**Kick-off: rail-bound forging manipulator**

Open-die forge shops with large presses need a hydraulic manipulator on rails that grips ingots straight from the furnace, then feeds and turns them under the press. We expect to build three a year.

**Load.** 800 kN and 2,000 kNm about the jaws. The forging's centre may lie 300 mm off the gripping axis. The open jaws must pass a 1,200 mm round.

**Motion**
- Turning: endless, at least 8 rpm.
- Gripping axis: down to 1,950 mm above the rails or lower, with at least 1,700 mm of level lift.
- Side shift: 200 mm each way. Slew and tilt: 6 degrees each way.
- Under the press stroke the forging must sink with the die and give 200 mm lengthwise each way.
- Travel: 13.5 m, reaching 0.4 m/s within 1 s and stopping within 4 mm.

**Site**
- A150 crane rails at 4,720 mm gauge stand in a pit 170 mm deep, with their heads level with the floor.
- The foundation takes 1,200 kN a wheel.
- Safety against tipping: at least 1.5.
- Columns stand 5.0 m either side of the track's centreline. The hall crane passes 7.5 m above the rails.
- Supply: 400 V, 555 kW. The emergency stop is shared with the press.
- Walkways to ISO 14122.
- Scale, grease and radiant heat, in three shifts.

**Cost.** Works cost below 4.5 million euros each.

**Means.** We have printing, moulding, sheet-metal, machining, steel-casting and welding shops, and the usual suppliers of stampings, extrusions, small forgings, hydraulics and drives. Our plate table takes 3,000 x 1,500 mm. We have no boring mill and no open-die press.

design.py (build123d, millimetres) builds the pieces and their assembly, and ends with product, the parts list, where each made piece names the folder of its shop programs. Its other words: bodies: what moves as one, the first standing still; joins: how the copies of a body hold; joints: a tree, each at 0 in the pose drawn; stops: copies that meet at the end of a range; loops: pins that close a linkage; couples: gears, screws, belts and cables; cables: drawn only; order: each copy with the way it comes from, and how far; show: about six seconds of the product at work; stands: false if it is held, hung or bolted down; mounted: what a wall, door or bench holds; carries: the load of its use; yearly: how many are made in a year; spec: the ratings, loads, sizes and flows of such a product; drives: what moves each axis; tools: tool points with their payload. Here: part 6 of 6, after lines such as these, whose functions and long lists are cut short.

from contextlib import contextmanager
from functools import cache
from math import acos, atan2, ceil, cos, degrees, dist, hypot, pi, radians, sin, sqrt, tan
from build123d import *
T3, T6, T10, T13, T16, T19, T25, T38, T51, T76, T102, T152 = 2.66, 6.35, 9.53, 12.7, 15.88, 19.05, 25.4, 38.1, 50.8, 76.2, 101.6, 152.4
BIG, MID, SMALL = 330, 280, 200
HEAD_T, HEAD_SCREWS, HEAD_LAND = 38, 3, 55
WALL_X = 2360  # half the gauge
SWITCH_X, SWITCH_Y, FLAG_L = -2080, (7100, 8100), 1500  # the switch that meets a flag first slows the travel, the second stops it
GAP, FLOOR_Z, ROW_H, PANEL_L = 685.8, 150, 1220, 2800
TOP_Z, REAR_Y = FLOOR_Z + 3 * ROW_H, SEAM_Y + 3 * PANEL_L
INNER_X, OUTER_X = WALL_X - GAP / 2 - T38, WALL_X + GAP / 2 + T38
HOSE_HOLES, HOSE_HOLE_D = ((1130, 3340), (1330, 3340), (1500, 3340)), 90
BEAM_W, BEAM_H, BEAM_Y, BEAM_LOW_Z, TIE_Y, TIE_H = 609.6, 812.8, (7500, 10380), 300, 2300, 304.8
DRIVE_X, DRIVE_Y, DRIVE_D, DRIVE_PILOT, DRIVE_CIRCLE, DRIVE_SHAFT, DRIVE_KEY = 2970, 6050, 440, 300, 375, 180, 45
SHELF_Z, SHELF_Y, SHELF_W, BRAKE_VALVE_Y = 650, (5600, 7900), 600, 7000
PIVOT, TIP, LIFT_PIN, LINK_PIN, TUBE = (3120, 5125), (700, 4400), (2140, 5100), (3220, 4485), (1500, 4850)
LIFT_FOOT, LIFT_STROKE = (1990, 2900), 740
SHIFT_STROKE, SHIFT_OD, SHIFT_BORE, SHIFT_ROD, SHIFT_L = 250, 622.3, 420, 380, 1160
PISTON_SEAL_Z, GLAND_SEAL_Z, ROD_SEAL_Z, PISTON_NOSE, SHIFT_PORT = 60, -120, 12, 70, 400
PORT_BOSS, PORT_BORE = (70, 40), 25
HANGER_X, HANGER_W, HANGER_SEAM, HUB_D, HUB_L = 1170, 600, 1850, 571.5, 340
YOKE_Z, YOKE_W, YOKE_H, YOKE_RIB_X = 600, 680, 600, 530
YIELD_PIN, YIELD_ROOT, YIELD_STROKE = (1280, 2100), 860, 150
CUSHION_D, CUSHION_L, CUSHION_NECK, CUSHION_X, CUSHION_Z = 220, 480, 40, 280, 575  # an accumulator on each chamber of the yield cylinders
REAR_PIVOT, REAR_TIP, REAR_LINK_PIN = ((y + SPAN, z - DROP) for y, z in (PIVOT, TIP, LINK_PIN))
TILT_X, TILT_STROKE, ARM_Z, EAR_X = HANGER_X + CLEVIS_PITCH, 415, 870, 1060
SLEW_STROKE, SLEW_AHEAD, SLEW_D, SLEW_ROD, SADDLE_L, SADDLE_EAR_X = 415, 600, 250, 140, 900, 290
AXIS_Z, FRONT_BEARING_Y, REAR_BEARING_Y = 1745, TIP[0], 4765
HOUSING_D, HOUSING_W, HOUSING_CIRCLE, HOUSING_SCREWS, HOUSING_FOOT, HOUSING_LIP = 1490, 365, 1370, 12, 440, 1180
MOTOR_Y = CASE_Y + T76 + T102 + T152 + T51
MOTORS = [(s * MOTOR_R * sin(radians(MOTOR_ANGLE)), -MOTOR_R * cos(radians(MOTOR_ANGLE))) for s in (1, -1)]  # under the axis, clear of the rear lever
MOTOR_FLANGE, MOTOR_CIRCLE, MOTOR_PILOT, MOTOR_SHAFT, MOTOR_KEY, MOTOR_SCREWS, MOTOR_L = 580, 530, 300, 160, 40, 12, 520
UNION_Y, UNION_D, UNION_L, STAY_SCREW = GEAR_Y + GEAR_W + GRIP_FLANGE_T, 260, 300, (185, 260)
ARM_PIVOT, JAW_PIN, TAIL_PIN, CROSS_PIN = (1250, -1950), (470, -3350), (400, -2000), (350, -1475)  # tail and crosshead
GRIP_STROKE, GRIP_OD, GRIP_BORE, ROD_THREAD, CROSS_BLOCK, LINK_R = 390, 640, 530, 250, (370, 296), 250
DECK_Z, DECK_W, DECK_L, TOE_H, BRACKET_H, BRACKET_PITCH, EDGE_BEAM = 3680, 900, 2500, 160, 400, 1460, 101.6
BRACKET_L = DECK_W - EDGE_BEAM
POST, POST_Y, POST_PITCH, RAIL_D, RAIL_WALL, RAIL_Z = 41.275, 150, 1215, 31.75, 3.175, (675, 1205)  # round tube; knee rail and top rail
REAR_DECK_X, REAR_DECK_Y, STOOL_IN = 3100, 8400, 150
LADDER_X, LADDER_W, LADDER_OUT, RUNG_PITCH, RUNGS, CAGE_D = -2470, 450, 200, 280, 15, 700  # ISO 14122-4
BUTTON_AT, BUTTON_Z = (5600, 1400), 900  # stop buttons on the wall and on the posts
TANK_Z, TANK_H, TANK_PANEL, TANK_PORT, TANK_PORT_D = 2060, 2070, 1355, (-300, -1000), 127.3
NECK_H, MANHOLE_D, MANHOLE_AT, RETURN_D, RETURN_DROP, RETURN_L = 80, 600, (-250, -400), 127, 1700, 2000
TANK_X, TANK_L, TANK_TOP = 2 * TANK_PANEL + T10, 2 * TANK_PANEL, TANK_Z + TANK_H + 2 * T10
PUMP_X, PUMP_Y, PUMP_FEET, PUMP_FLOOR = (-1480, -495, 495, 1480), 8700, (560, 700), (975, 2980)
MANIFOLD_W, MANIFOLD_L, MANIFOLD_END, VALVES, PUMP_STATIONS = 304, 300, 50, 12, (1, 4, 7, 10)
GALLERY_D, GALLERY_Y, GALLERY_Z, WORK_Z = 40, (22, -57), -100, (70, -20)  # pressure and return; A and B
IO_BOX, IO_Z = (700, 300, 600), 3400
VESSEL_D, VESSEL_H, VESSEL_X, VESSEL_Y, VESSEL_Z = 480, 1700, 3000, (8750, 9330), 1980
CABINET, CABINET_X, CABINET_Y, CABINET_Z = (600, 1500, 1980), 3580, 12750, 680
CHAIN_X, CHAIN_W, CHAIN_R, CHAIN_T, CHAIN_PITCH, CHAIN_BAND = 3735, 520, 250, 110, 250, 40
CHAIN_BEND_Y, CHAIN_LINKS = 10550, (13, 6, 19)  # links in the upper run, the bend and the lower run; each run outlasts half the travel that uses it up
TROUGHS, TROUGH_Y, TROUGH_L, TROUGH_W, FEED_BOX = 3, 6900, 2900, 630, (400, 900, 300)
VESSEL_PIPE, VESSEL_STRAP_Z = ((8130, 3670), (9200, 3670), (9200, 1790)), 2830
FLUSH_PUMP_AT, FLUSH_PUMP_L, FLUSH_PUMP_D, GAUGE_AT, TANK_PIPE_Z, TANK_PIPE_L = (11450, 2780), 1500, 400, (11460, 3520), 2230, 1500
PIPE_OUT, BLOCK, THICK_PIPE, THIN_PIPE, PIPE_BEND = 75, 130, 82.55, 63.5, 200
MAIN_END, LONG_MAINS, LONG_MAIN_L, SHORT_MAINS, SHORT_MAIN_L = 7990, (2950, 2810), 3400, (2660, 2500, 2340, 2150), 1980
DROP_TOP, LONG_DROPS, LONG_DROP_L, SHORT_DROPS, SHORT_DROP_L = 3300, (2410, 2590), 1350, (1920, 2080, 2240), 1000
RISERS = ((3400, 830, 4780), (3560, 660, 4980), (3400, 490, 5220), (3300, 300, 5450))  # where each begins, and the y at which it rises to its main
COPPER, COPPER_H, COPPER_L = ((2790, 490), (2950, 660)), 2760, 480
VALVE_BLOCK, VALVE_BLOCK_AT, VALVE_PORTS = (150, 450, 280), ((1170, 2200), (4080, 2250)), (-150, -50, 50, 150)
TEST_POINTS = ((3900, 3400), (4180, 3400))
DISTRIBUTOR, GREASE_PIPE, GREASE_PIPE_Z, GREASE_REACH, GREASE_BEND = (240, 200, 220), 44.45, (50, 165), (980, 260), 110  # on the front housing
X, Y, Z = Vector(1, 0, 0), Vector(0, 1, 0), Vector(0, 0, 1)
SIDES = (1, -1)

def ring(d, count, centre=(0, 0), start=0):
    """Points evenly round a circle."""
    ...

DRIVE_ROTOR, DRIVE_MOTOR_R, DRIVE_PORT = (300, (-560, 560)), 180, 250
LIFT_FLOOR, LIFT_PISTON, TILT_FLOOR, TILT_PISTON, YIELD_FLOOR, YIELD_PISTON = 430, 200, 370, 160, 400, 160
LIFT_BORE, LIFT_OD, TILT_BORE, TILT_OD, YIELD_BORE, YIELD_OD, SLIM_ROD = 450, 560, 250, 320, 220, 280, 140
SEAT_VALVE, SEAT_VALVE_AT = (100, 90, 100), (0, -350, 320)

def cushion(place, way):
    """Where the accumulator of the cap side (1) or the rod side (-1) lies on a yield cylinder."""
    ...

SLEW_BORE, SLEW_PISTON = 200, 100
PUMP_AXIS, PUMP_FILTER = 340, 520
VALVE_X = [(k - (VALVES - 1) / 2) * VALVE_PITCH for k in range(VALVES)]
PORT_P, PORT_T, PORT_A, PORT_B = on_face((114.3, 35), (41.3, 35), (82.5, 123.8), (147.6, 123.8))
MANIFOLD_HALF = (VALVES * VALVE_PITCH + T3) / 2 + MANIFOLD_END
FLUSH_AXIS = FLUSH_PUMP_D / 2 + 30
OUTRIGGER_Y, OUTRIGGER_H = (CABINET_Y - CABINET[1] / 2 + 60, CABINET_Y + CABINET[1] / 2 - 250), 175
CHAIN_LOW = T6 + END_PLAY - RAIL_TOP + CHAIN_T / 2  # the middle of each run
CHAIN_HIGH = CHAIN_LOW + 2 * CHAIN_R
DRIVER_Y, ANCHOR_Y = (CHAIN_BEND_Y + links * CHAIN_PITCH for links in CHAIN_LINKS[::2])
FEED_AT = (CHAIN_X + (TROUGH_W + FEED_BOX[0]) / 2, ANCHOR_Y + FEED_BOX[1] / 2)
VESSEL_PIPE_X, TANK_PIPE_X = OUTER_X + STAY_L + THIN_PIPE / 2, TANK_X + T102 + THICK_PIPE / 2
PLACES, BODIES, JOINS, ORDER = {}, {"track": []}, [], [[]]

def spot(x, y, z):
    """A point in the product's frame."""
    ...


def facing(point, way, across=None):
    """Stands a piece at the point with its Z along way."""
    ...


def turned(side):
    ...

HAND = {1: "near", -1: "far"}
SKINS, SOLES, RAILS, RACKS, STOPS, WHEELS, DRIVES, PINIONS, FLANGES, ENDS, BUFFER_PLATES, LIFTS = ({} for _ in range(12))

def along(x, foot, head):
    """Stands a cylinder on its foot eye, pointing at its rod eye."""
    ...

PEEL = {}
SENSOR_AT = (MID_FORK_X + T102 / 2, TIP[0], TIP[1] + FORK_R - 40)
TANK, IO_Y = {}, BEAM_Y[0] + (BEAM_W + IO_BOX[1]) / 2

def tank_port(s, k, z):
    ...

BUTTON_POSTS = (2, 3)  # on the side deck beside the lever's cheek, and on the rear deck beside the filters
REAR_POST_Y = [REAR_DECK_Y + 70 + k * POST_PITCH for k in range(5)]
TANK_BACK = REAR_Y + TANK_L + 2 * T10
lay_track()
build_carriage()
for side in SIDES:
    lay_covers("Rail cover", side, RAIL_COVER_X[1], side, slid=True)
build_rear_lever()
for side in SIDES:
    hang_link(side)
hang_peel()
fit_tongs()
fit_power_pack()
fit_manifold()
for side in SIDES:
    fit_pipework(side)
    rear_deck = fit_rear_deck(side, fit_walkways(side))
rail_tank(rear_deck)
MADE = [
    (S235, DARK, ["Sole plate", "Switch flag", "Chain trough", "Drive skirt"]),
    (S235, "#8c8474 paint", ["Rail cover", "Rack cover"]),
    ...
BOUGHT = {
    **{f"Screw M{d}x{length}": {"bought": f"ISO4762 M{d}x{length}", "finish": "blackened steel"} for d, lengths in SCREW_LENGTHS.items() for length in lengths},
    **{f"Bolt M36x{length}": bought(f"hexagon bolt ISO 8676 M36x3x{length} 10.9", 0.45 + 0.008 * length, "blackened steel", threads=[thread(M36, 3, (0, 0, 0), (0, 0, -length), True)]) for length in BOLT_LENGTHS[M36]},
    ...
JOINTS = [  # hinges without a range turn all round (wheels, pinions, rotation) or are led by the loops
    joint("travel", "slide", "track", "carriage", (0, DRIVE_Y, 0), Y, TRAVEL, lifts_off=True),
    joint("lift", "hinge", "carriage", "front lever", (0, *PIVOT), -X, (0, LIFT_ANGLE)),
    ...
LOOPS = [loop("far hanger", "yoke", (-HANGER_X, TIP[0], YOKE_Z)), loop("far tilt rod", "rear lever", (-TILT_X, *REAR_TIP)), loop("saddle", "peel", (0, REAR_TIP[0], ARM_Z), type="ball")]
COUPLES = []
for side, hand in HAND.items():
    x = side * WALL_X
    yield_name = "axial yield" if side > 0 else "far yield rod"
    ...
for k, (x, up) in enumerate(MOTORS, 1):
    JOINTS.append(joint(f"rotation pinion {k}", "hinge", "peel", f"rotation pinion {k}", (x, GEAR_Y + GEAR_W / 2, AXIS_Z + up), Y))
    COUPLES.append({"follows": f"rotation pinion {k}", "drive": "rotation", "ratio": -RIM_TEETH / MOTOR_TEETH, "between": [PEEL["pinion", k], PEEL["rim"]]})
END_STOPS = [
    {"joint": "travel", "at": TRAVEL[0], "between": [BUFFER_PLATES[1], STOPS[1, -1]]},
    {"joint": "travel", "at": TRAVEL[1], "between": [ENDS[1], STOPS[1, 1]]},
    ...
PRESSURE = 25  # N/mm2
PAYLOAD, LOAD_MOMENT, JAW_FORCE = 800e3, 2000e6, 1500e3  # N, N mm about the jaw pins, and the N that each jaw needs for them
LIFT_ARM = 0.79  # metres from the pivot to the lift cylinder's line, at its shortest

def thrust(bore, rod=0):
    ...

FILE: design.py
def drive(name, by, rated, speed, brake=False):
    """The relief valves open at 1.25 times the working pressure."""
    return {"joint": name, "by": by, "rated": rated, "peak": 1.25 * rated, "speed": speed, "brake": brake}


# ---------------------------------------------------------------- Hoses and cables
CABLES = []
BIG_HOSE, HOSE, SMALL_HOSE, DRAIN, SIGNAL = 70, 50, 32, 20, 14  # outside diameters


def line(d, start, *through, body="carriage", finish="black rubber"):
    """It runs from port to port, through points of one body, or (body, point), or ports that give its way."""
    *through, end = through
    stations = [start, *[p if isinstance(p[0], str) else (body, p) for p in through], (*end[:2], -end[2])]
    points = [Vector(station[1]) for station in stations]
    way = lambda k: stations[k][2] if len(stations[k]) > 2 else (points[k] - points[k - 1]).normalized() + (points[k + 1] - points[k]).normalized()
    through = [[stations[k][0], spot(*[round(v, 1) for v in p]), [round(v, 3) for v in way(k).normalized()]] for k, p in enumerate(points)]
    CABLES.append({"d": d, "finish": finish, "through": through})


def port(point, way, body="carriage"):
    return body, Vector(point), way


def barrel_port(body, place, outside, z):
    return port(Plane(place).from_local_coords((0, -0.57 * outside - 30, z)), -Plane(place).y_dir, body)


def chamber_port(body, place, outside, z, way):
    """The side port of a port block: it opens straight into the chamber, past the relief valve."""
    return port(Plane(place).from_local_coords((way * 50, -0.57 * outside - 5, z)), Plane(place).x_dir * way, body)


def seat_valve_port(body, place, way):
    """The middle of the valve's face that looks that way on the barrel."""
    face = place * facing(Vector(SEAT_VALVE_AT) + way * abs(way.dot(Vector(SEAT_VALVE))) / 2, way)
    return port(face.position, Plane(face).z_dir, body)


def transducer(body, place, outside, z):
    return port(Plane(place).from_local_coords((0, outside / 2 + 45, z)), Plane(place).y_dir, body)


GALLERY_LEVEL = TOP_Z + MANIFOLD_W / 2 + GALLERY_Z


def work_port(valve, j):
    return port((VALVE_X[valve] + PORT_A[0], BEAM_Y[0] - MANIFOLD_W / 2, TOP_Z + MANIFOLD_W / 2 + WORK_Z[j]), -Y)


def down_from(valve, j):
    """Out of a work port, and down in front of the cross beam."""
    x = work_port(valve, j)[1].X + 40 * (1 - 2 * j)
    return work_port(valve, j), (x, 6990 + 70 * j, 3760), (x, 6990 + 50 * j, 3000)


def io_port(x, way, y=0):
    return port((x, IO_Y + y, IO_Z + way * IO_BOX[2] / 2), Z * way)


def drain_port(s, way, k=0):
    """On the neck of a return line (0) or a breather (1), above the oil."""
    return port(Vector(tank_port(s, k, TANK_TOP + 28)) + way * (85 - 6 * k), way)


def over_toe(x, lift=0):
    """Between the toe board and the knee rail at the tank's front."""
    return port((x, REAR_Y, TANK_TOP + 230 + lift), Y)


def filter_port(s, z):
    return port((230 if s < 0 else 560, REAR_Y + T10 + TANK_L / 2 + 160, TANK_TOP + z), -Y)


def wall_hoses(s):
    at = lambda out, y, z: (s * (OUTER_X + out), y, z)
    block = lambda y, z, way: port(Vector(at(PIPE_OUT, y, z)) + way * (BLOCK / 2), way)
    valve = lambda k, n, way: port(at(VALVE_BLOCK[0] / 2 + (T6, 0)[k], VALVE_BLOCK_AT[k][0] + VALVE_PORTS[n], VALVE_BLOCK_AT[k][1] + way * VALVE_BLOCK[2] / 2), Z * way)
    out, rear, body = X * s, MAIN_END + BLOCK / 2, f"{HAND[s]} lift barrel"
    long_front, short_front = MAIN_END - LONG_MAIN_L - BLOCK / 2, MAIN_END - SHORT_MAIN_L - BLOCK / 2
    springing, *travel, back = SHORT_MAINS
    for n, z in enumerate((*LONG_MAINS, *travel)):  # lift and travel valves to the mains
        start = work_port((1, 1, 0, 0)[n] if s < 0 else (10, 10, 11, 11)[n], n % 2 if s > 0 else 1 - n % 2)
        x, high, lane, layer = start[1].X, start[1].Z, 8270 + 60 * (n % 2), PIPE_OUT + 60 * (n // 2)
        line(HOSE, start, (x + s * 200, 7090 + 40 * (n // 2), high + 20), (s * 2300, 7260 + 70 * (n // 2), high + 20), (s * 2560, lane - 250, 3960 + 60 * (n // 2)),
             *[port(at(layer, lane, down), -Z) for down in (3700, z + 170)], block(rear, z, Y))
    line(HOSE, block(long_front, LONG_MAINS[0], -Y), valve(1, 1, 1))
    line(HOSE, block(long_front, LONG_MAINS[1], -Y), valve(1, 2, 1))
    foot, top = DROP_TOP - LONG_DROP_L - BLOCK / 2, DROP_TOP + BLOCK / 2
    line(HOSE, valve(1, 3, -1), at(110, 4130, 1400), at(190, 3455, 990), at(180, 2650, 1230), block(LONG_DROPS[0], foot, -Z))
    line(HOSE, valve(1, 1, -1), at(110, 3920, 1600), at(190, 3400, 1290), at(180, 2800, 1450), block(LONG_DROPS[1], foot, -Z))
    for k, (y, onward) in enumerate(zip(LONG_DROPS, SHORT_DROPS)):
        line(HOSE, block(y, top, Z), port(at(PIPE_OUT + 70 * k, (y + onward) / 2, top + 250), -Y), block(onward, top, Z))
    foot = DROP_TOP - SHORT_DROP_L - BLOCK / 2
    line(HOSE, valve(0, 3, -1), at(90, 1440, 1700), at(90, 1750, 1500), at(80, 1910, 1800), block(SHORT_DROPS[0], foot, -Z))
    line(HOSE, valve(0, 2, -1), at(90, 1290, 1480), at(90, 1750, 1070), at(80, 2050, 1500), block(SHORT_DROPS[1], foot, -Z))
    lift = along(s * WALL_X, LIFT_FOOT, LIFT_PIN)
    ports = [barrel_port(body, lift, LIFT_OD, z) for z in (LIFT_FLOOR - 10, LIFT_FLOOR + LIFT_STROKE + LIFT_PISTON + 10)]
    rod_hole, cap_hole, spring_hole = (port(at(0, y, z), -out) for y, z in HOSE_HOLES)
    line(HOSE, block(SHORT_DROPS[0], top, out), at(300, 1870, 3130), at(230, 1620, 2840), at(220, 1350, 3080), cap_hole, ports[0])
    line(HOSE, block(SHORT_DROPS[1], top, out), at(320, 2000, 3080), at(240, 1580, 2680), at(220, 1150, 3050), rod_hole, at(-290, 1350, 3450),
         port(at(-330, 1640, 3760), Z), port(at(-360, 1510, 4110), Z), ports[1])

    # The lift is sprung: this line joins the cylinder's cap side to its accumulator, through the seat valve on the barrel
    low_block = lambda k, way: block(RISERS[k][0] - BLOCK / 2, RISERS[k][1], way)
    vessel = lambda k: port((s * VESSEL_X, VESSEL_Y[k], VESSEL_Z), -Z)
    line(HOSE, block(SHORT_DROPS[2], top, out), at(390, 2130, 3130), at(380, 1800, 2940), at(280, 1530, 3130), spring_hole, seat_valve_port(body, lift, out))
    line(HOSE, block(SHORT_DROPS[2], foot, -Z), at(80, 2220, 1250), at(150, 2520, 860), port(at(170, 2900, 835), Y), low_block(0, -Y))
    line(HOSE, block(rear, springing, Y), *[port(at(PIPE_OUT, 8400, z), -Z) for z in (2450, 1700)], port(at(200, 8850, 1440), Y), vessel(1))

    brake = lambda x, y, z, way: port((s * (DRIVE_X + x), BRAKE_VALVE_Y + y, SHELF_Z + z), way)
    motor = lambda x, y, z, way: port((s * (DRIVE_X + x), DRIVE_Y + y, SHELF_Z + z), way)
    for j, (z, x) in enumerate(zip(travel, (50, -50))):
        layer = DRIVE_X - OUTER_X + x
        line(40, block(rear, z, out), *[port(at(layer + 50, rear - 100 * j, down), -Z) for down in (z - 200, 1300)], port(at(layer, 7600, 1000), -Y), brake(x, 110, 200, Y))
        line(HOSE, brake(x, -110, 200, -Y), *[port(at(layer, 6720, up), Z) for up in (1020, 1540)], port(at(layer, 6530, SHELF_Z + 1080), -Y), motor(x, DRIVE_PORT, 1080, Y), finish="grey rubber")
    line(DRAIN, brake(100, -60, 250, out), at(440, 6750, 1200), at(500, 6350, 1600), motor(DRIVE_MOTOR_R, 0, 990, out))  # brake release
    line(DRAIN, motor(0, DRIVE_MOTOR_R, 1190, Y), *[port(at(30, y, 1960), Y) for y in (6800, 8000)], *[port(at(20, 8200, z), Z) for z in (2200, 3780)], port(at(-100, 8300, 3880), -out),
         (s * 2000, 8400, 3920), (s * 1500, 9200, 4050), over_toe(s * 620), drain_port(s, out))

    gallery = lambda k: port((s * MANIFOLD_HALF, BEAM_Y[0] + GALLERY_Y[k], GALLERY_LEVEL), out)
    line(HOSE, gallery(0), (s * 2350, 7750, 3862), at(100, 7830, 3870), port((s * VESSEL_PIPE_X, *VESSEL_PIPE[0]), -Y))
    line(HOSE, port((s * VESSEL_PIPE_X, *VESSEL_PIPE[-1]), -Z), at(420, 8970, 1560), vessel(0))
    line(60, gallery(1), (s * 2200, 7640, 3945), (s * 1960, 8050, 3950), (s * 1500, 9200, 4150), over_toe(s * 900, 120), filter_port(s, 550))
    # Each shock valve block empties into the return line, and draws from it
    line(HOSE, valve(0, 1, -1), at(80, 1200, 1100), at(80, 1550, 480), port(at(PIPE_OUT, 2150, RISERS[3][1]), Y), low_block(3, -Y))
    line(HOSE, valve(1, 3, 1), at(200, 4480, 2600), port(at(200, 5200, 2580), Y), at(300, 5780, 2330), block(short_front, back, out))
    line(HOSE, block(rear, back, Y), *[port(at(200, 8300, z), Z) for z in (back + 200, 3700)], port((s * 2400, 8270, 3900), -out), (s * 1800, 8650, 4000), over_toe(s * 1080, 60), filter_port(s, 380))

    if s > 0:  # gauge lines to the test points
        for (y, z), (y_end, z_end), low in zip(COPPER, TEST_POINTS[::-1], (2360, 2655)):
            line(HOSE, block(y, z + COPPER_H + BLOCK / 2, out), at(300, y + 110, 3020), at(180, (y + y_end) / 2, low), at(100, y_end - 90, 2950), block(y_end, z_end, -Z))

    edge = OUTER_X - 25
    over = lambda k: (io_port(s * (330 - 35 * k), 1), (s * (600 - 40 * k), IO_Y + 60, 3990 + 20 * k), port((s * 2150, IO_Y - 300 + 20 * k, 4020), out))
    line(SIGNAL, *over(0), (s * 2550, 7450, 3860), *[port((s * edge, y, TOP_Z + 12), -Y) for y in (7050, 2700)], (s * 2450, 2520, 4000), transducer(body, lift, LIFT_OD, 1150))
    line(SIGNAL, io_port(s * 330, 1, -60), (s * 500, IO_Y - 20, 3985), port((s * 2150, IO_Y - 270, 3995), out), (s * 2575, 7460, 3865), *[port((s * (edge + 16), y, TOP_Z + 12), -Y) for y in (7070, 2200)],
         at(-80, 1850, TOP_Z + 12), *[port(at(-100, 1720, z), -Z) for z in (3650, 3200)], at(-230, 1680, 3040), seat_valve_port(body, lift, -Z))
    down_wall = lambda k, z: ((s * 2650, 7620 + 30 * k, 3920), *[port(at(12, 7620 + 30 * k, down), -Z) for down in (3810, z + 100)])  # behind the mains
    for k, z, y, end in ((1, 2030, 6350, motor(0, 55, 1290, Y)), (2, 1400, 7250, brake(0, 0, 490, Z))):
        line(SIGNAL, *over(k), *down_wall(k, z), *[port(at(12, along_y, z), -Y) for along_y in (7520, y)], end)
    lamp = port(at(BRACKET_L - 40, 510, DECK_Z - T6 - EDGE_BEAM - 55), Y)
    line(SIGNAL, *over(3), (s * 2600, 7720, 3900), at(100, 7700, 3860), at(700, 7760, 3700), *[port(at(BRACKET_L + 45, y, 3555), -Y) for y in (7500, 900)], lamp)
    line(SIGNAL, *over(4), *down_wall(0, 2055), *[port(at(12, y, 2055), -Y) for y in (7520, 5700)], port(at(12, BUTTON_AT[0], 1950), -Z), port(at(30, BUTTON_AT[0], BUTTON_AT[1] + 30), Z))
    for k, (x, y, z, lead_in) in enumerate(((OUTER_X + DECK_W, POST_Y + BUTTON_POSTS[0] * POST_PITCH, DECK_Z, [(s * 2600, 7750, 3900), at(100, 7730, 3860), at(730, 7790, 3700), port(at(DECK_W + 15, 7400, 3540), -Y)]),
                                            (REAR_DECK_X, REAR_POST_Y[BUTTON_POSTS[1]], TANK_TOP, [(s * 2700, 7950, 4080), at(200, 8150, 3860), port((s * (REAR_DECK_X + 15), 8380, 3860), Y)]))):
        way = (1, -1)[k]  # to the buttons, under the deck and up their posts
        line(SIGNAL, *over(5 + k), *lead_in, port((s * (x + 15), y + way * 200, z - 140), Y * -way), *[port((s * (x + 15), y + way * 50, z + up), Z) for up in (0, BUTTON_Z - 200)],
             (s * (x - 10), y + way * 130, z + BUTTON_Z - 70), port((s * (x - 30), y + way * 40, z + BUTTON_Z), Y * way))
    line(SIGNAL, io_port(s * 250, 1, 100), (s * 600, 9000, 4100), over_toe(s * 1600, 100), port(Vector(tank_port(s, 1, TANK_TOP + 320)), Z))  # oil level and temperature
    if s < 0:
        line(SIGNAL, port((s * (REAR_DECK_X - 30), y + 40, TANK_TOP + BUTTON_Z), Y), (s * (REAR_DECK_X - 50), 13100, TANK_TOP + 1050), (s * 3000, TANK_BACK + 100, TANK_TOP + 1000),
             port((LADDER_X - LADDER_W / 2 - 10, TANK_BACK + LADDER_OUT, TANK_TOP + 1000), -X))  # the gate's switch
        for k, y in enumerate(SWITCH_Y):
            line(SIGNAL, io_port(-120 - 40 * k, -1), (-500 - 40 * k, 7700, 2500), (-1850 - 30 * k, 7050, 1200), (-1850 - 30 * k, 7080, 300), (-1920, y, 150), port((SWITCH_X + 40, y, FLOOR_Z - 25), X))
    if s > 0:
        line(SIGNAL, *over(7), (2550, 7550, 3950), at(30, 7340, 3860), *[port(at(40, y, DECK_Z + 10), -Y) for y in (6900, 1200)], port(at(400, 460, DECK_Z + 200), Y))
        line(DRAIN, port(at(400, 460, DECK_Z + 600), Y), at(200, 1200, 4200), at(200, 2600, 4500), port((WALL_X + GAP / 2 + T102 + HEAD_T, *PIVOT), X, "front lever"), finish="grey rubber")


def peel_hoses():
    """Each hangs in a loop from the manifold, long enough for the whole lift."""
    under = lambda x: (io_port(x, -1), (x, 7700, 2750), (x * 2, 7200, 2400))
    for s in SIDES:
        tilt = Pos(s * TILT_X, REAR_TIP[0], ARM_Z) * turned(-1)
        for j, z in enumerate((TILT_FLOOR - 10, TILT_FLOOR + 2 * TILT_STROKE + TILT_PISTON + 10)):
            line(HOSE, *down_from(9 if s > 0 else 2, j), (s * (1350 + 80 * j), 6400, 800 + 500 * j), ("cross arm", (s * TILT_X, 4900, ARM_Z + z - 80)), barrel_port("cross arm", tilt, TILT_OD, z))
        line(SIGNAL, *under(s * 300), (s * 1500, 6200, 1000), ("cross arm", (s * 1700, 4500, 1500)), ("cross arm", (s * 1640, 3780, 1720)), transducer("cross arm", tilt, TILT_OD, 900))
        body, place = f"{HAND[s]} yield barrel", along(s * HANGER_X, YIELD_PIN, REAR_TIP)
        for j, z in enumerate((YIELD_FLOOR - 10, YIELD_FLOOR + 2 * YIELD_STROKE + YIELD_PISTON + 10)):
            end = barrel_port(body, place, YIELD_OD, z)
            x, vessel = s * (900 + 60 * j), Plane(cushion(place, SIDES[j]))
            line(SMALL_HOSE, chamber_port(body, place, YIELD_OD, z, SIDES[j]), tuple(vessel.from_local_coords((CUSHION_X - 60, -130, -CUSHION_L / 2 - 170))),
                 port(vessel.from_local_coords((CUSHION_X, 0, -CUSHION_L / 2 - CUSHION_NECK)), -vessel.z_dir, body), body=body)
            line(SMALL_HOSE, *down_from(8 if s > 0 else 3, j), (x, 6000, 1900 + 80 * j), (body, (x, 4200, 2850 + 60 * j)), (body, (x, end[1].Y + 300, end[1].Z + 330)), (body, (s * 1020, end[1].Y - 100, end[1].Z + 300)), end)
        line(SIGNAL, *under(s * 240), (s * 950, 6000, 1700), (body, (s * 1000, 4200, 2650)), (body, (s * 1100, 2300, 2080)), transducer(body, place, YIELD_OD, 650))
        nipple = port((s * 330, TIP[0] - SHIFT_OD / 2, TIP[1]), -Y, "front lever")  # grease for the hanger's bushes
        line(25, nipple, ("front lever", (s * 430, 230, 4180)), ("front lever", (s * 700, 240, 3960)), (f"{HAND[s]} hanger", (s * 960, 250, 4130)), port((s * (HANGER_X - 130), TIP[0] - HUB_D / 2, TIP[1]), -Y, f"{HAND[s]} hanger"), finish="grey rubber")
        ends = (port((s * (HANGER_X - 130), TIP[0] + HUB_D / 2, YOKE_Z), Y, f"{HAND[s]} hanger"), port((s * (HANGER_X - T152 / 2 - T51), *YIELD_PIN), X * -s, f"{HAND[s]} hanger"))
        for z, via, end in zip(GREASE_PIPE_Z, ([(s * 960, 1090, 2200), (s * 960, 1200, 1000)], [(s * 820, 1270, 2720), (s * 620, 1370, 2520), (s * 720, 1300, 2200)]), ends):  # grease for the hanger's foot and the yield pin
            line(25, port((s * GREASE_REACH[0], FRONT_BEARING_Y + GREASE_REACH[1], AXIS_Z + HOUSING_D / 2 + z), Y, "peel"), *via, end, body="peel")
    (x, up), back = MOTORS[0], MOTOR_Y + MOTOR_L
    for j, way in enumerate((-1, 1)):
        line(BIG_HOSE, *down_from(7, j), port((x - 40 * way, 7040, 1300), -Z), port((x - 50 * way, 6650, 780), -Y), ("peel", (x - 75 * way, back + 400, AXIS_Z + up - 80)), port((x - 75 * way, back, AXIS_Z + up + 60), Y, "peel"))
        line(HOSE, port((x + 75 * way, back, AXIS_Z + up - 60), Y, "peel"), (0, back + 330 + 90 * way, AXIS_Z + up - 160), port((-x - 75 * way, back, AXIS_Z + up - 60), Y, "peel"), body="peel")
        line(DRAIN, port((way * x, back, AXIS_Z + up), Y, "peel"), ("peel", (way * x, back + 400, AXIS_Z + up - 140)), (way * x, 6750, 560), (way * x, 7150, 1200), (way * 200, 7900, 2300), (way * 160, 9300, 3600),
             over_toe(way * 130), drain_port(way, X * -way))
        line(SIGNAL, *under(way * 180), (way * 680, 7050, 1300), (way * 690, 6650, 650), ("peel", (way * (x + 150), back + 400, AXIS_Z + up - 140)), port((way * (x + 140), back, AXIS_Z + up), Y, "peel"))  # brake release
        line(HOSE, *down_from(6, j), (way * 200 + 100, 6650, 900), ("peel", (way * 420, 5950, AXIS_Z - 200)), port((way * UNION_D / 2, UNION_Y + 190, AXIS_Z), X * way, "peel"))
        slew = port((way * (SLEW_STROKE + SLEW_PISTON / 2 + 45), REAR_TIP[0] - SLEW_AHEAD, ARM_Z + SLEW_D / 2), Z, "saddle")
        line(SMALL_HOSE, *down_from(4, j), (way * 650 - 20, 6500, 900), ("peel", (way * 850, 5200, 1500)), ("peel", (way * 800, 4300, 1400)), ("saddle", (way * 620, 3700, 1270)), slew)
        line(SMALL_HOSE, work_port(5, j), (way * 75 - 110, 7080 - 40 * j, 4300), (way * 150, 6500, 4660), (way * 200, 4800, 3900), ("front lever", (way * 300, 2600, 4350)), ("front lever", (way * 350, 1450, 4410)),
             ("front lever", (way * 400, 1080, 4620)), ("front lever", (way * 400, 850, 4920)), port((way * SHIFT_PORT, TIP[0], TIP[1] + SHIFT_OD / 2 + PORT_BOSS[1]), Z, "front lever"))
    line(SIGNAL, *under(0), (-160, 6700, 1100), port((0, UNION_Y + UNION_L + 130, AXIS_Z), Y, "peel"))
    line(SIGNAL, *under(120), (800, 6400, 1000), ("peel", (900, 5200, 1600)), ("peel", (850, 4300, 1480)), ("saddle", (450, 3560, 1220)), port((360, REAR_TIP[0] - SLEW_AHEAD, ARM_Z + SLEW_D / 2), Z, "saddle"))
    line(SIGNAL, io_port(0, 1, -60), (0, 7750, 4500), (0, 6500, 4700), (0, 4800, 3900), ("front lever", (400, 2600, 4300)), ("front lever", (640, 1450, 4420)), ("front lever", (630, 1070, 4640)), ("front lever", (625, 830, 4900)),
         port(Vector(SENSOR_AT) + (45, 0, 30), Z, "front lever"))


def power_lines():
    axis, middle, inside = BEAM_LOW_Z + BEAM_H + T25 + PUMP_AXIS, REAR_Y + T10 + TANK_L / 2, CABINET_X - CABINET[0] / 2
    lid_port = lambda s, k, z, way: port(tank_port(s, k, z + way * NECK_H), Z * way)
    for n, (x, (s, k), valve) in enumerate(zip(PUMP_X, ((-1, 1), (-1, 0), (1, 0), (1, 1)), PUMP_STATIONS)):
        line(110, lid_port(s, k, TANK_Z, -1), port((x, PUMP_Y + 1150, axis), Y))
        line(60, port((x, PUMP_Y + 950, axis + PUMP_FILTER), Z), (x, 9300, 3100), (VALVE_X[valve], 8350, 3860), port((VALVE_X[valve], BEAM_Y[0] + MANIFOLD_W / 2, GALLERY_LEVEL), Y))
        neck = tank_port(s, k, 0)[0]
        line(DRAIN, port((x, PUMP_Y + 1070, axis + 170), Z), (x, 9900, 2600), (neck, 10000, 3900), over_toe(neck), drain_port(s, -Y, k))
        y, lane = 12350 + 90 * n, x - s * 200 * (1 if k else -1)
        line(45, port((inside, y, 1500), -X), (2300, y, 1500), (lane + 250, y - 200, 1650), (lane, 11300, 1800), (lane, 9700, 1900), port((x - s * 90 * (1 if k else -1), PUMP_Y + 290, axis + 360), Y))
    for s in SIDES:
        line(110, port((-350 + s * 150, middle + 90, TANK_TOP + 700), -Y), lid_port(s, 0, TANK_TOP, 1))
    from_chain = lambda k: port((CHAIN_X + 70 * (k - 2.5), DRIVER_Y, CHAIN_HIGH), Y)
    leads = [*[(k, HOSE) for k in range(6)], (5.5, SIGNAL)]  # lane and size: two water hoses, four power cables and the fieldbus
    for k, d in leads:  # from the feed box through the chain
        x = from_chain(k)[1].X
        line(d, port((FEED_AT[0] - FEED_BOX[0] / 2, ANCHOR_Y + 800 - 70 * k, CHAIN_LOW), -X, "track"), port((x, ANCHOR_Y, CHAIN_LOW), -Y, "track"), port((x, CHAIN_BEND_Y, CHAIN_LOW), -Y),
             *[(x, y, z) for y, z in ring(2 * CHAIN_R - 10, 8, (CHAIN_BEND_Y, CHAIN_LOW + CHAIN_R))[5:2:-1]], port((x, CHAIN_BEND_Y, CHAIN_HIGH), Y), port((x, DRIVER_Y, CHAIN_HIGH), -Y))
    (y, z), x = FLUSH_PUMP_AT, TANK_X + T102 + FLUSH_AXIS
    pipe_end = lambda way: port((TANK_PIPE_X, y + way * TANK_PIPE_L / 2, TANK_PIPE_Z), Y * way)
    line(HOSE, port(Vector(tank_port(1, 1, TANK_Z - 28)) + Y * 85, Y), (1850, 11900, 1700), (2500, 12270, 1650), (2900, 12450, 1950), pipe_end(1))
    line(HOSE, pipe_end(-1), (x - 90, y - FLUSH_PUMP_L / 2 - 260, (z + TANK_PIPE_Z) / 2), port((x, y - FLUSH_PUMP_L / 2, z), -Y))
    line(SMALL_HOSE, port((x, y - 550, z + FLUSH_PUMP_D / 2 - 30), Z), port((2860, 10600, 3720), Z), *[port((across, 10600, 3920), -X) for across in (2660, 2150)], (1900, 10450, 4100), over_toe(1880, 60), drain_port(1, X, 1))
    line(25, port((CABINET_X - 100, CABINET_Y - CABINET[1] / 2, 1000), -Y), (3250, 11750, 850), (3080, 11800, 1400), port((x, y + 450, z - FLUSH_PUMP_D / 2), -Z))
    for k, d in leads[2:]:
        x = from_chain(k)[1].X
        line(d, from_chain(k), port((x - 40, DRIVER_Y + 300, 700), Z), port((x - 80, CABINET_Y + CABINET[1] / 2, 1000), Y))
    for k in (0, 1):  # cooling water
        y = REAR_Y + TANK_L + 80 + 70 * k
        line(HOSE, from_chain(k), (3300 + 60 * k, DRIVER_Y + 280 + 70 * k, 600), (2500, y + 200, 1700), port((-500 + 250 * k, y, TANK_TOP + 80), Z), port((-500 + 250 * k, y - 330, TANK_TOP + 380), -Y), port((-500 + 250 * k, middle + 510, TANK_TOP + 380), Y))
    line(25, port((inside, 12900, 1050), -X), port((2730, OUTRIGGER_Y[1] - T38 / 2, 950), -Y))  # earth
    line(25, port((inside, 12800, 1500), -X), (2300, 12800, 1500), (300, 12500, 1700), (60, 11200, 1900), (60, 9000, 2400), io_port(60, -1, 80))
    amplifier = lambda k, way: port((VALVE_X[k] + way * 45, BEAM_Y[0], TOP_Z + MANIFOLD_W + 250), X * way)
    for k in range(VALVES - 1):
        line(SIGNAL, amplifier(k, 1), amplifier(k + 1, -1))
    line(SIGNAL, io_port(-150, 1, -80), port((VALVE_X[5], BEAM_Y[0] + 65, TOP_Z + MANIFOLD_W + 250), Y))


for side in SIDES:
    wall_hoses(side)
peel_hoses()
power_lines()

product = {
    "name": "Rail-bound forging manipulator, 800 kN / 2000 kNm",
    "yearly": 3,
    "pieces": {**{name: {"folder": name.lower().replace("inner nose", "nose").replace(" ", "_"), "material": material, "finish": finish} for material, finish, names in MADE for name in names}, **BOUGHT},
    "bodies": BODIES,

    # Where a bought light, box, sensor, valve block, pump, cooler, accumulator, clamp or chain is "welded", its bracket is; the unit is screwed to that and drawn with it
    "joins": JOINS,
    "joints": JOINTS,
    "stops": END_STOPS,
    "loops": LOOPS,
    "couples": COUPLES,
    # Travel, lift, axial yield, tilt and rotation each have two motors or cylinders side by side; "by" names one, "rated" counts both
    "drives": [
        drive("travel", DRIVES[1], 300e3, 500, brake=True),
        drive("lift", LIFTS[1], 2 * thrust(LIFT_BORE) * LIFT_ARM, 2.5, brake=True),  # lift, tilt and grip are held by load-holding valves, not by brakes
        drive("side shift", [PEEL["shift"], PEEL["piston", 1]], thrust(SHIFT_BORE, SHIFT_ROD), 100),
        drive("axial yield", PEEL["yield", 1], 2 * thrust(YIELD_BORE, SLIM_ROD), 90),
        drive("tilt", PEEL["tilt", 1], 2 * thrust(TILT_BORE), 120, brake=True),
        drive("slew", PEEL["slew"], thrust(SLEW_BORE, SLEW_ROD), 120),
        drive("rotation", PEEL["motor", 1], 315e3, 60, brake=True),
        drive("grip", PEEL["grip"], 2 * thrust(GRIP_BORE, MID), 25, brake=True),
    ],
    "tools": [{"on": PEEL["head"], "at": spot(0, JAW_PIN[1], AXIS_Z), "payload_kg": 80000}],  # the jaws centre the forging on the head's axis
    # 400 V three-phase, 1000 A: works supply, feed box, four 4 x 120 mm2 cables in the energy chain, main switch and fuses in the cabinet. From its four
    # breakers and starters a 4 x 120 mm2 cable with earth core runs to each pump motor (230 A), and a fifth feeds the flushing pump (30 A); a 240 mm2 lead earths the carriage.
    # A fibre-optic cable beside them in the chain joins the cabinet to the press's desk: it carries the commands, and the shared two-channel stop by the safety fieldbus.
    # 24 V, 40 A, fused: the cabinet's supply and the safety fieldbus share one cable to the IO box. It feeds the twelve servo valves in a chain (2 A each),
    # two travel and two rotation brake valves (1 A each), the lift cylinders' two seat valves (0.35 A each), the lights and the greasing pump.
    # It reads seven stroke transducers, the shift sensor, three encoders and two level and temperature switches, and on safe inputs two limit switches, six stop buttons and the ladder's gate.
    # 25 MPa, 1100 l/min: four pumps and two accumulators feed the manifold, and each valve has two lines to its cylinder or motors.
    # Four small accumulators spring the axial yield, each joined straight to a cylinder's chamber. Two large ones spring the lift through the seat valves,
    # which are open only while the forging lies on the die, and close if the line loses its pressure.
    # The oil returns through filter and cooler, whose water comes by the chain; the shock valve blocks of each wall share a return line, and each pump and motor a drain line.
    # Any stop button (the seventh is on the cabinet) or the open gate drops the starters and the valves' 24 V: the brakes of travel and rotation close,
    # and the load-holding and seat valves block lift, tilt and grip. The decks are entered only with the drives stopped.
    # Hose ends, cable glands and cleats are left out, and so are the other grease distributors, most grease lines and the greaseways in the pins
    "cables": CABLES,
    "order": ORDER[0],
    "show": [
        {"move": {"lift": 22, "tilt": 0, "slew": 0, "side shift": 0, "axial yield": 0, "grip": GRIP_STROKE, "near jaw": 22, "far jaw": 22}, "seconds": 1.3},
        {"move": {"travel": -2500}, "seconds": 1},
        {"move": {"grip": 120, "near jaw": 8, "far jaw": 8}, "seconds": 0.6},
        {"move": {"lift": 34, "tilt": 200, "side shift": 200, "slew": 200}, "seconds": 1},
        {"move": {"rotation": 90, "tilt": 0, "axial yield": -80}, "seconds": 1},
        {"move": {"rotation": 180, "travel": -1000, "side shift": 0, "slew": -200, "axial yield": 0}, "seconds": 1.3},
    ],
    "carries": [{"on": [PEEL["jaw", side] for side in SIDES], "newtons": PAYLOAD}],
    "stands": False,
    "mounted": [copy for copy in BODIES["track"] if copy.startswith("Sole plate")],
    "spec": {
        "grams": 300e6,
        "volts": 400,
        "watts": 555e3,
        "loads": [
            *[{"on": PEEL["jaw", side], "newtons": PAYLOAD / 2, "way": [0, 0, -1], "at": spot(0, JAW_PIN[1] - LOAD_MOMENT / PAYLOAD, AXIS_Z)} for side in SIDES],
            {"in": PEEL["shift"], "bar": 10 * PRESSURE},
        ],
        "flows": [{"of": "oil", "bar": 10 * PRESSURE, "bore": 32, "in": spot(VALVE_X[PUMP_STATIONS[0]], BEAM_Y[0] + MANIFOLD_W / 2 - 10, GALLERY_LEVEL),
                   "out": spot(MANIFOLD_HALF - 10, BEAM_Y[0] + GALLERY_Y[0], GALLERY_LEVEL)}],  # the pressure gallery; the rest of the circuit is hoses and bought units
        "work": [{"drive": "grip", "by": "fluid", "out": "near arm", "travel": 25, "newtons": JAW_FORCE * (ARM_PIVOT[1] - JAW_PIN[1]), "rated": 2 * thrust(GRIP_BORE, MID)}],
    },
}
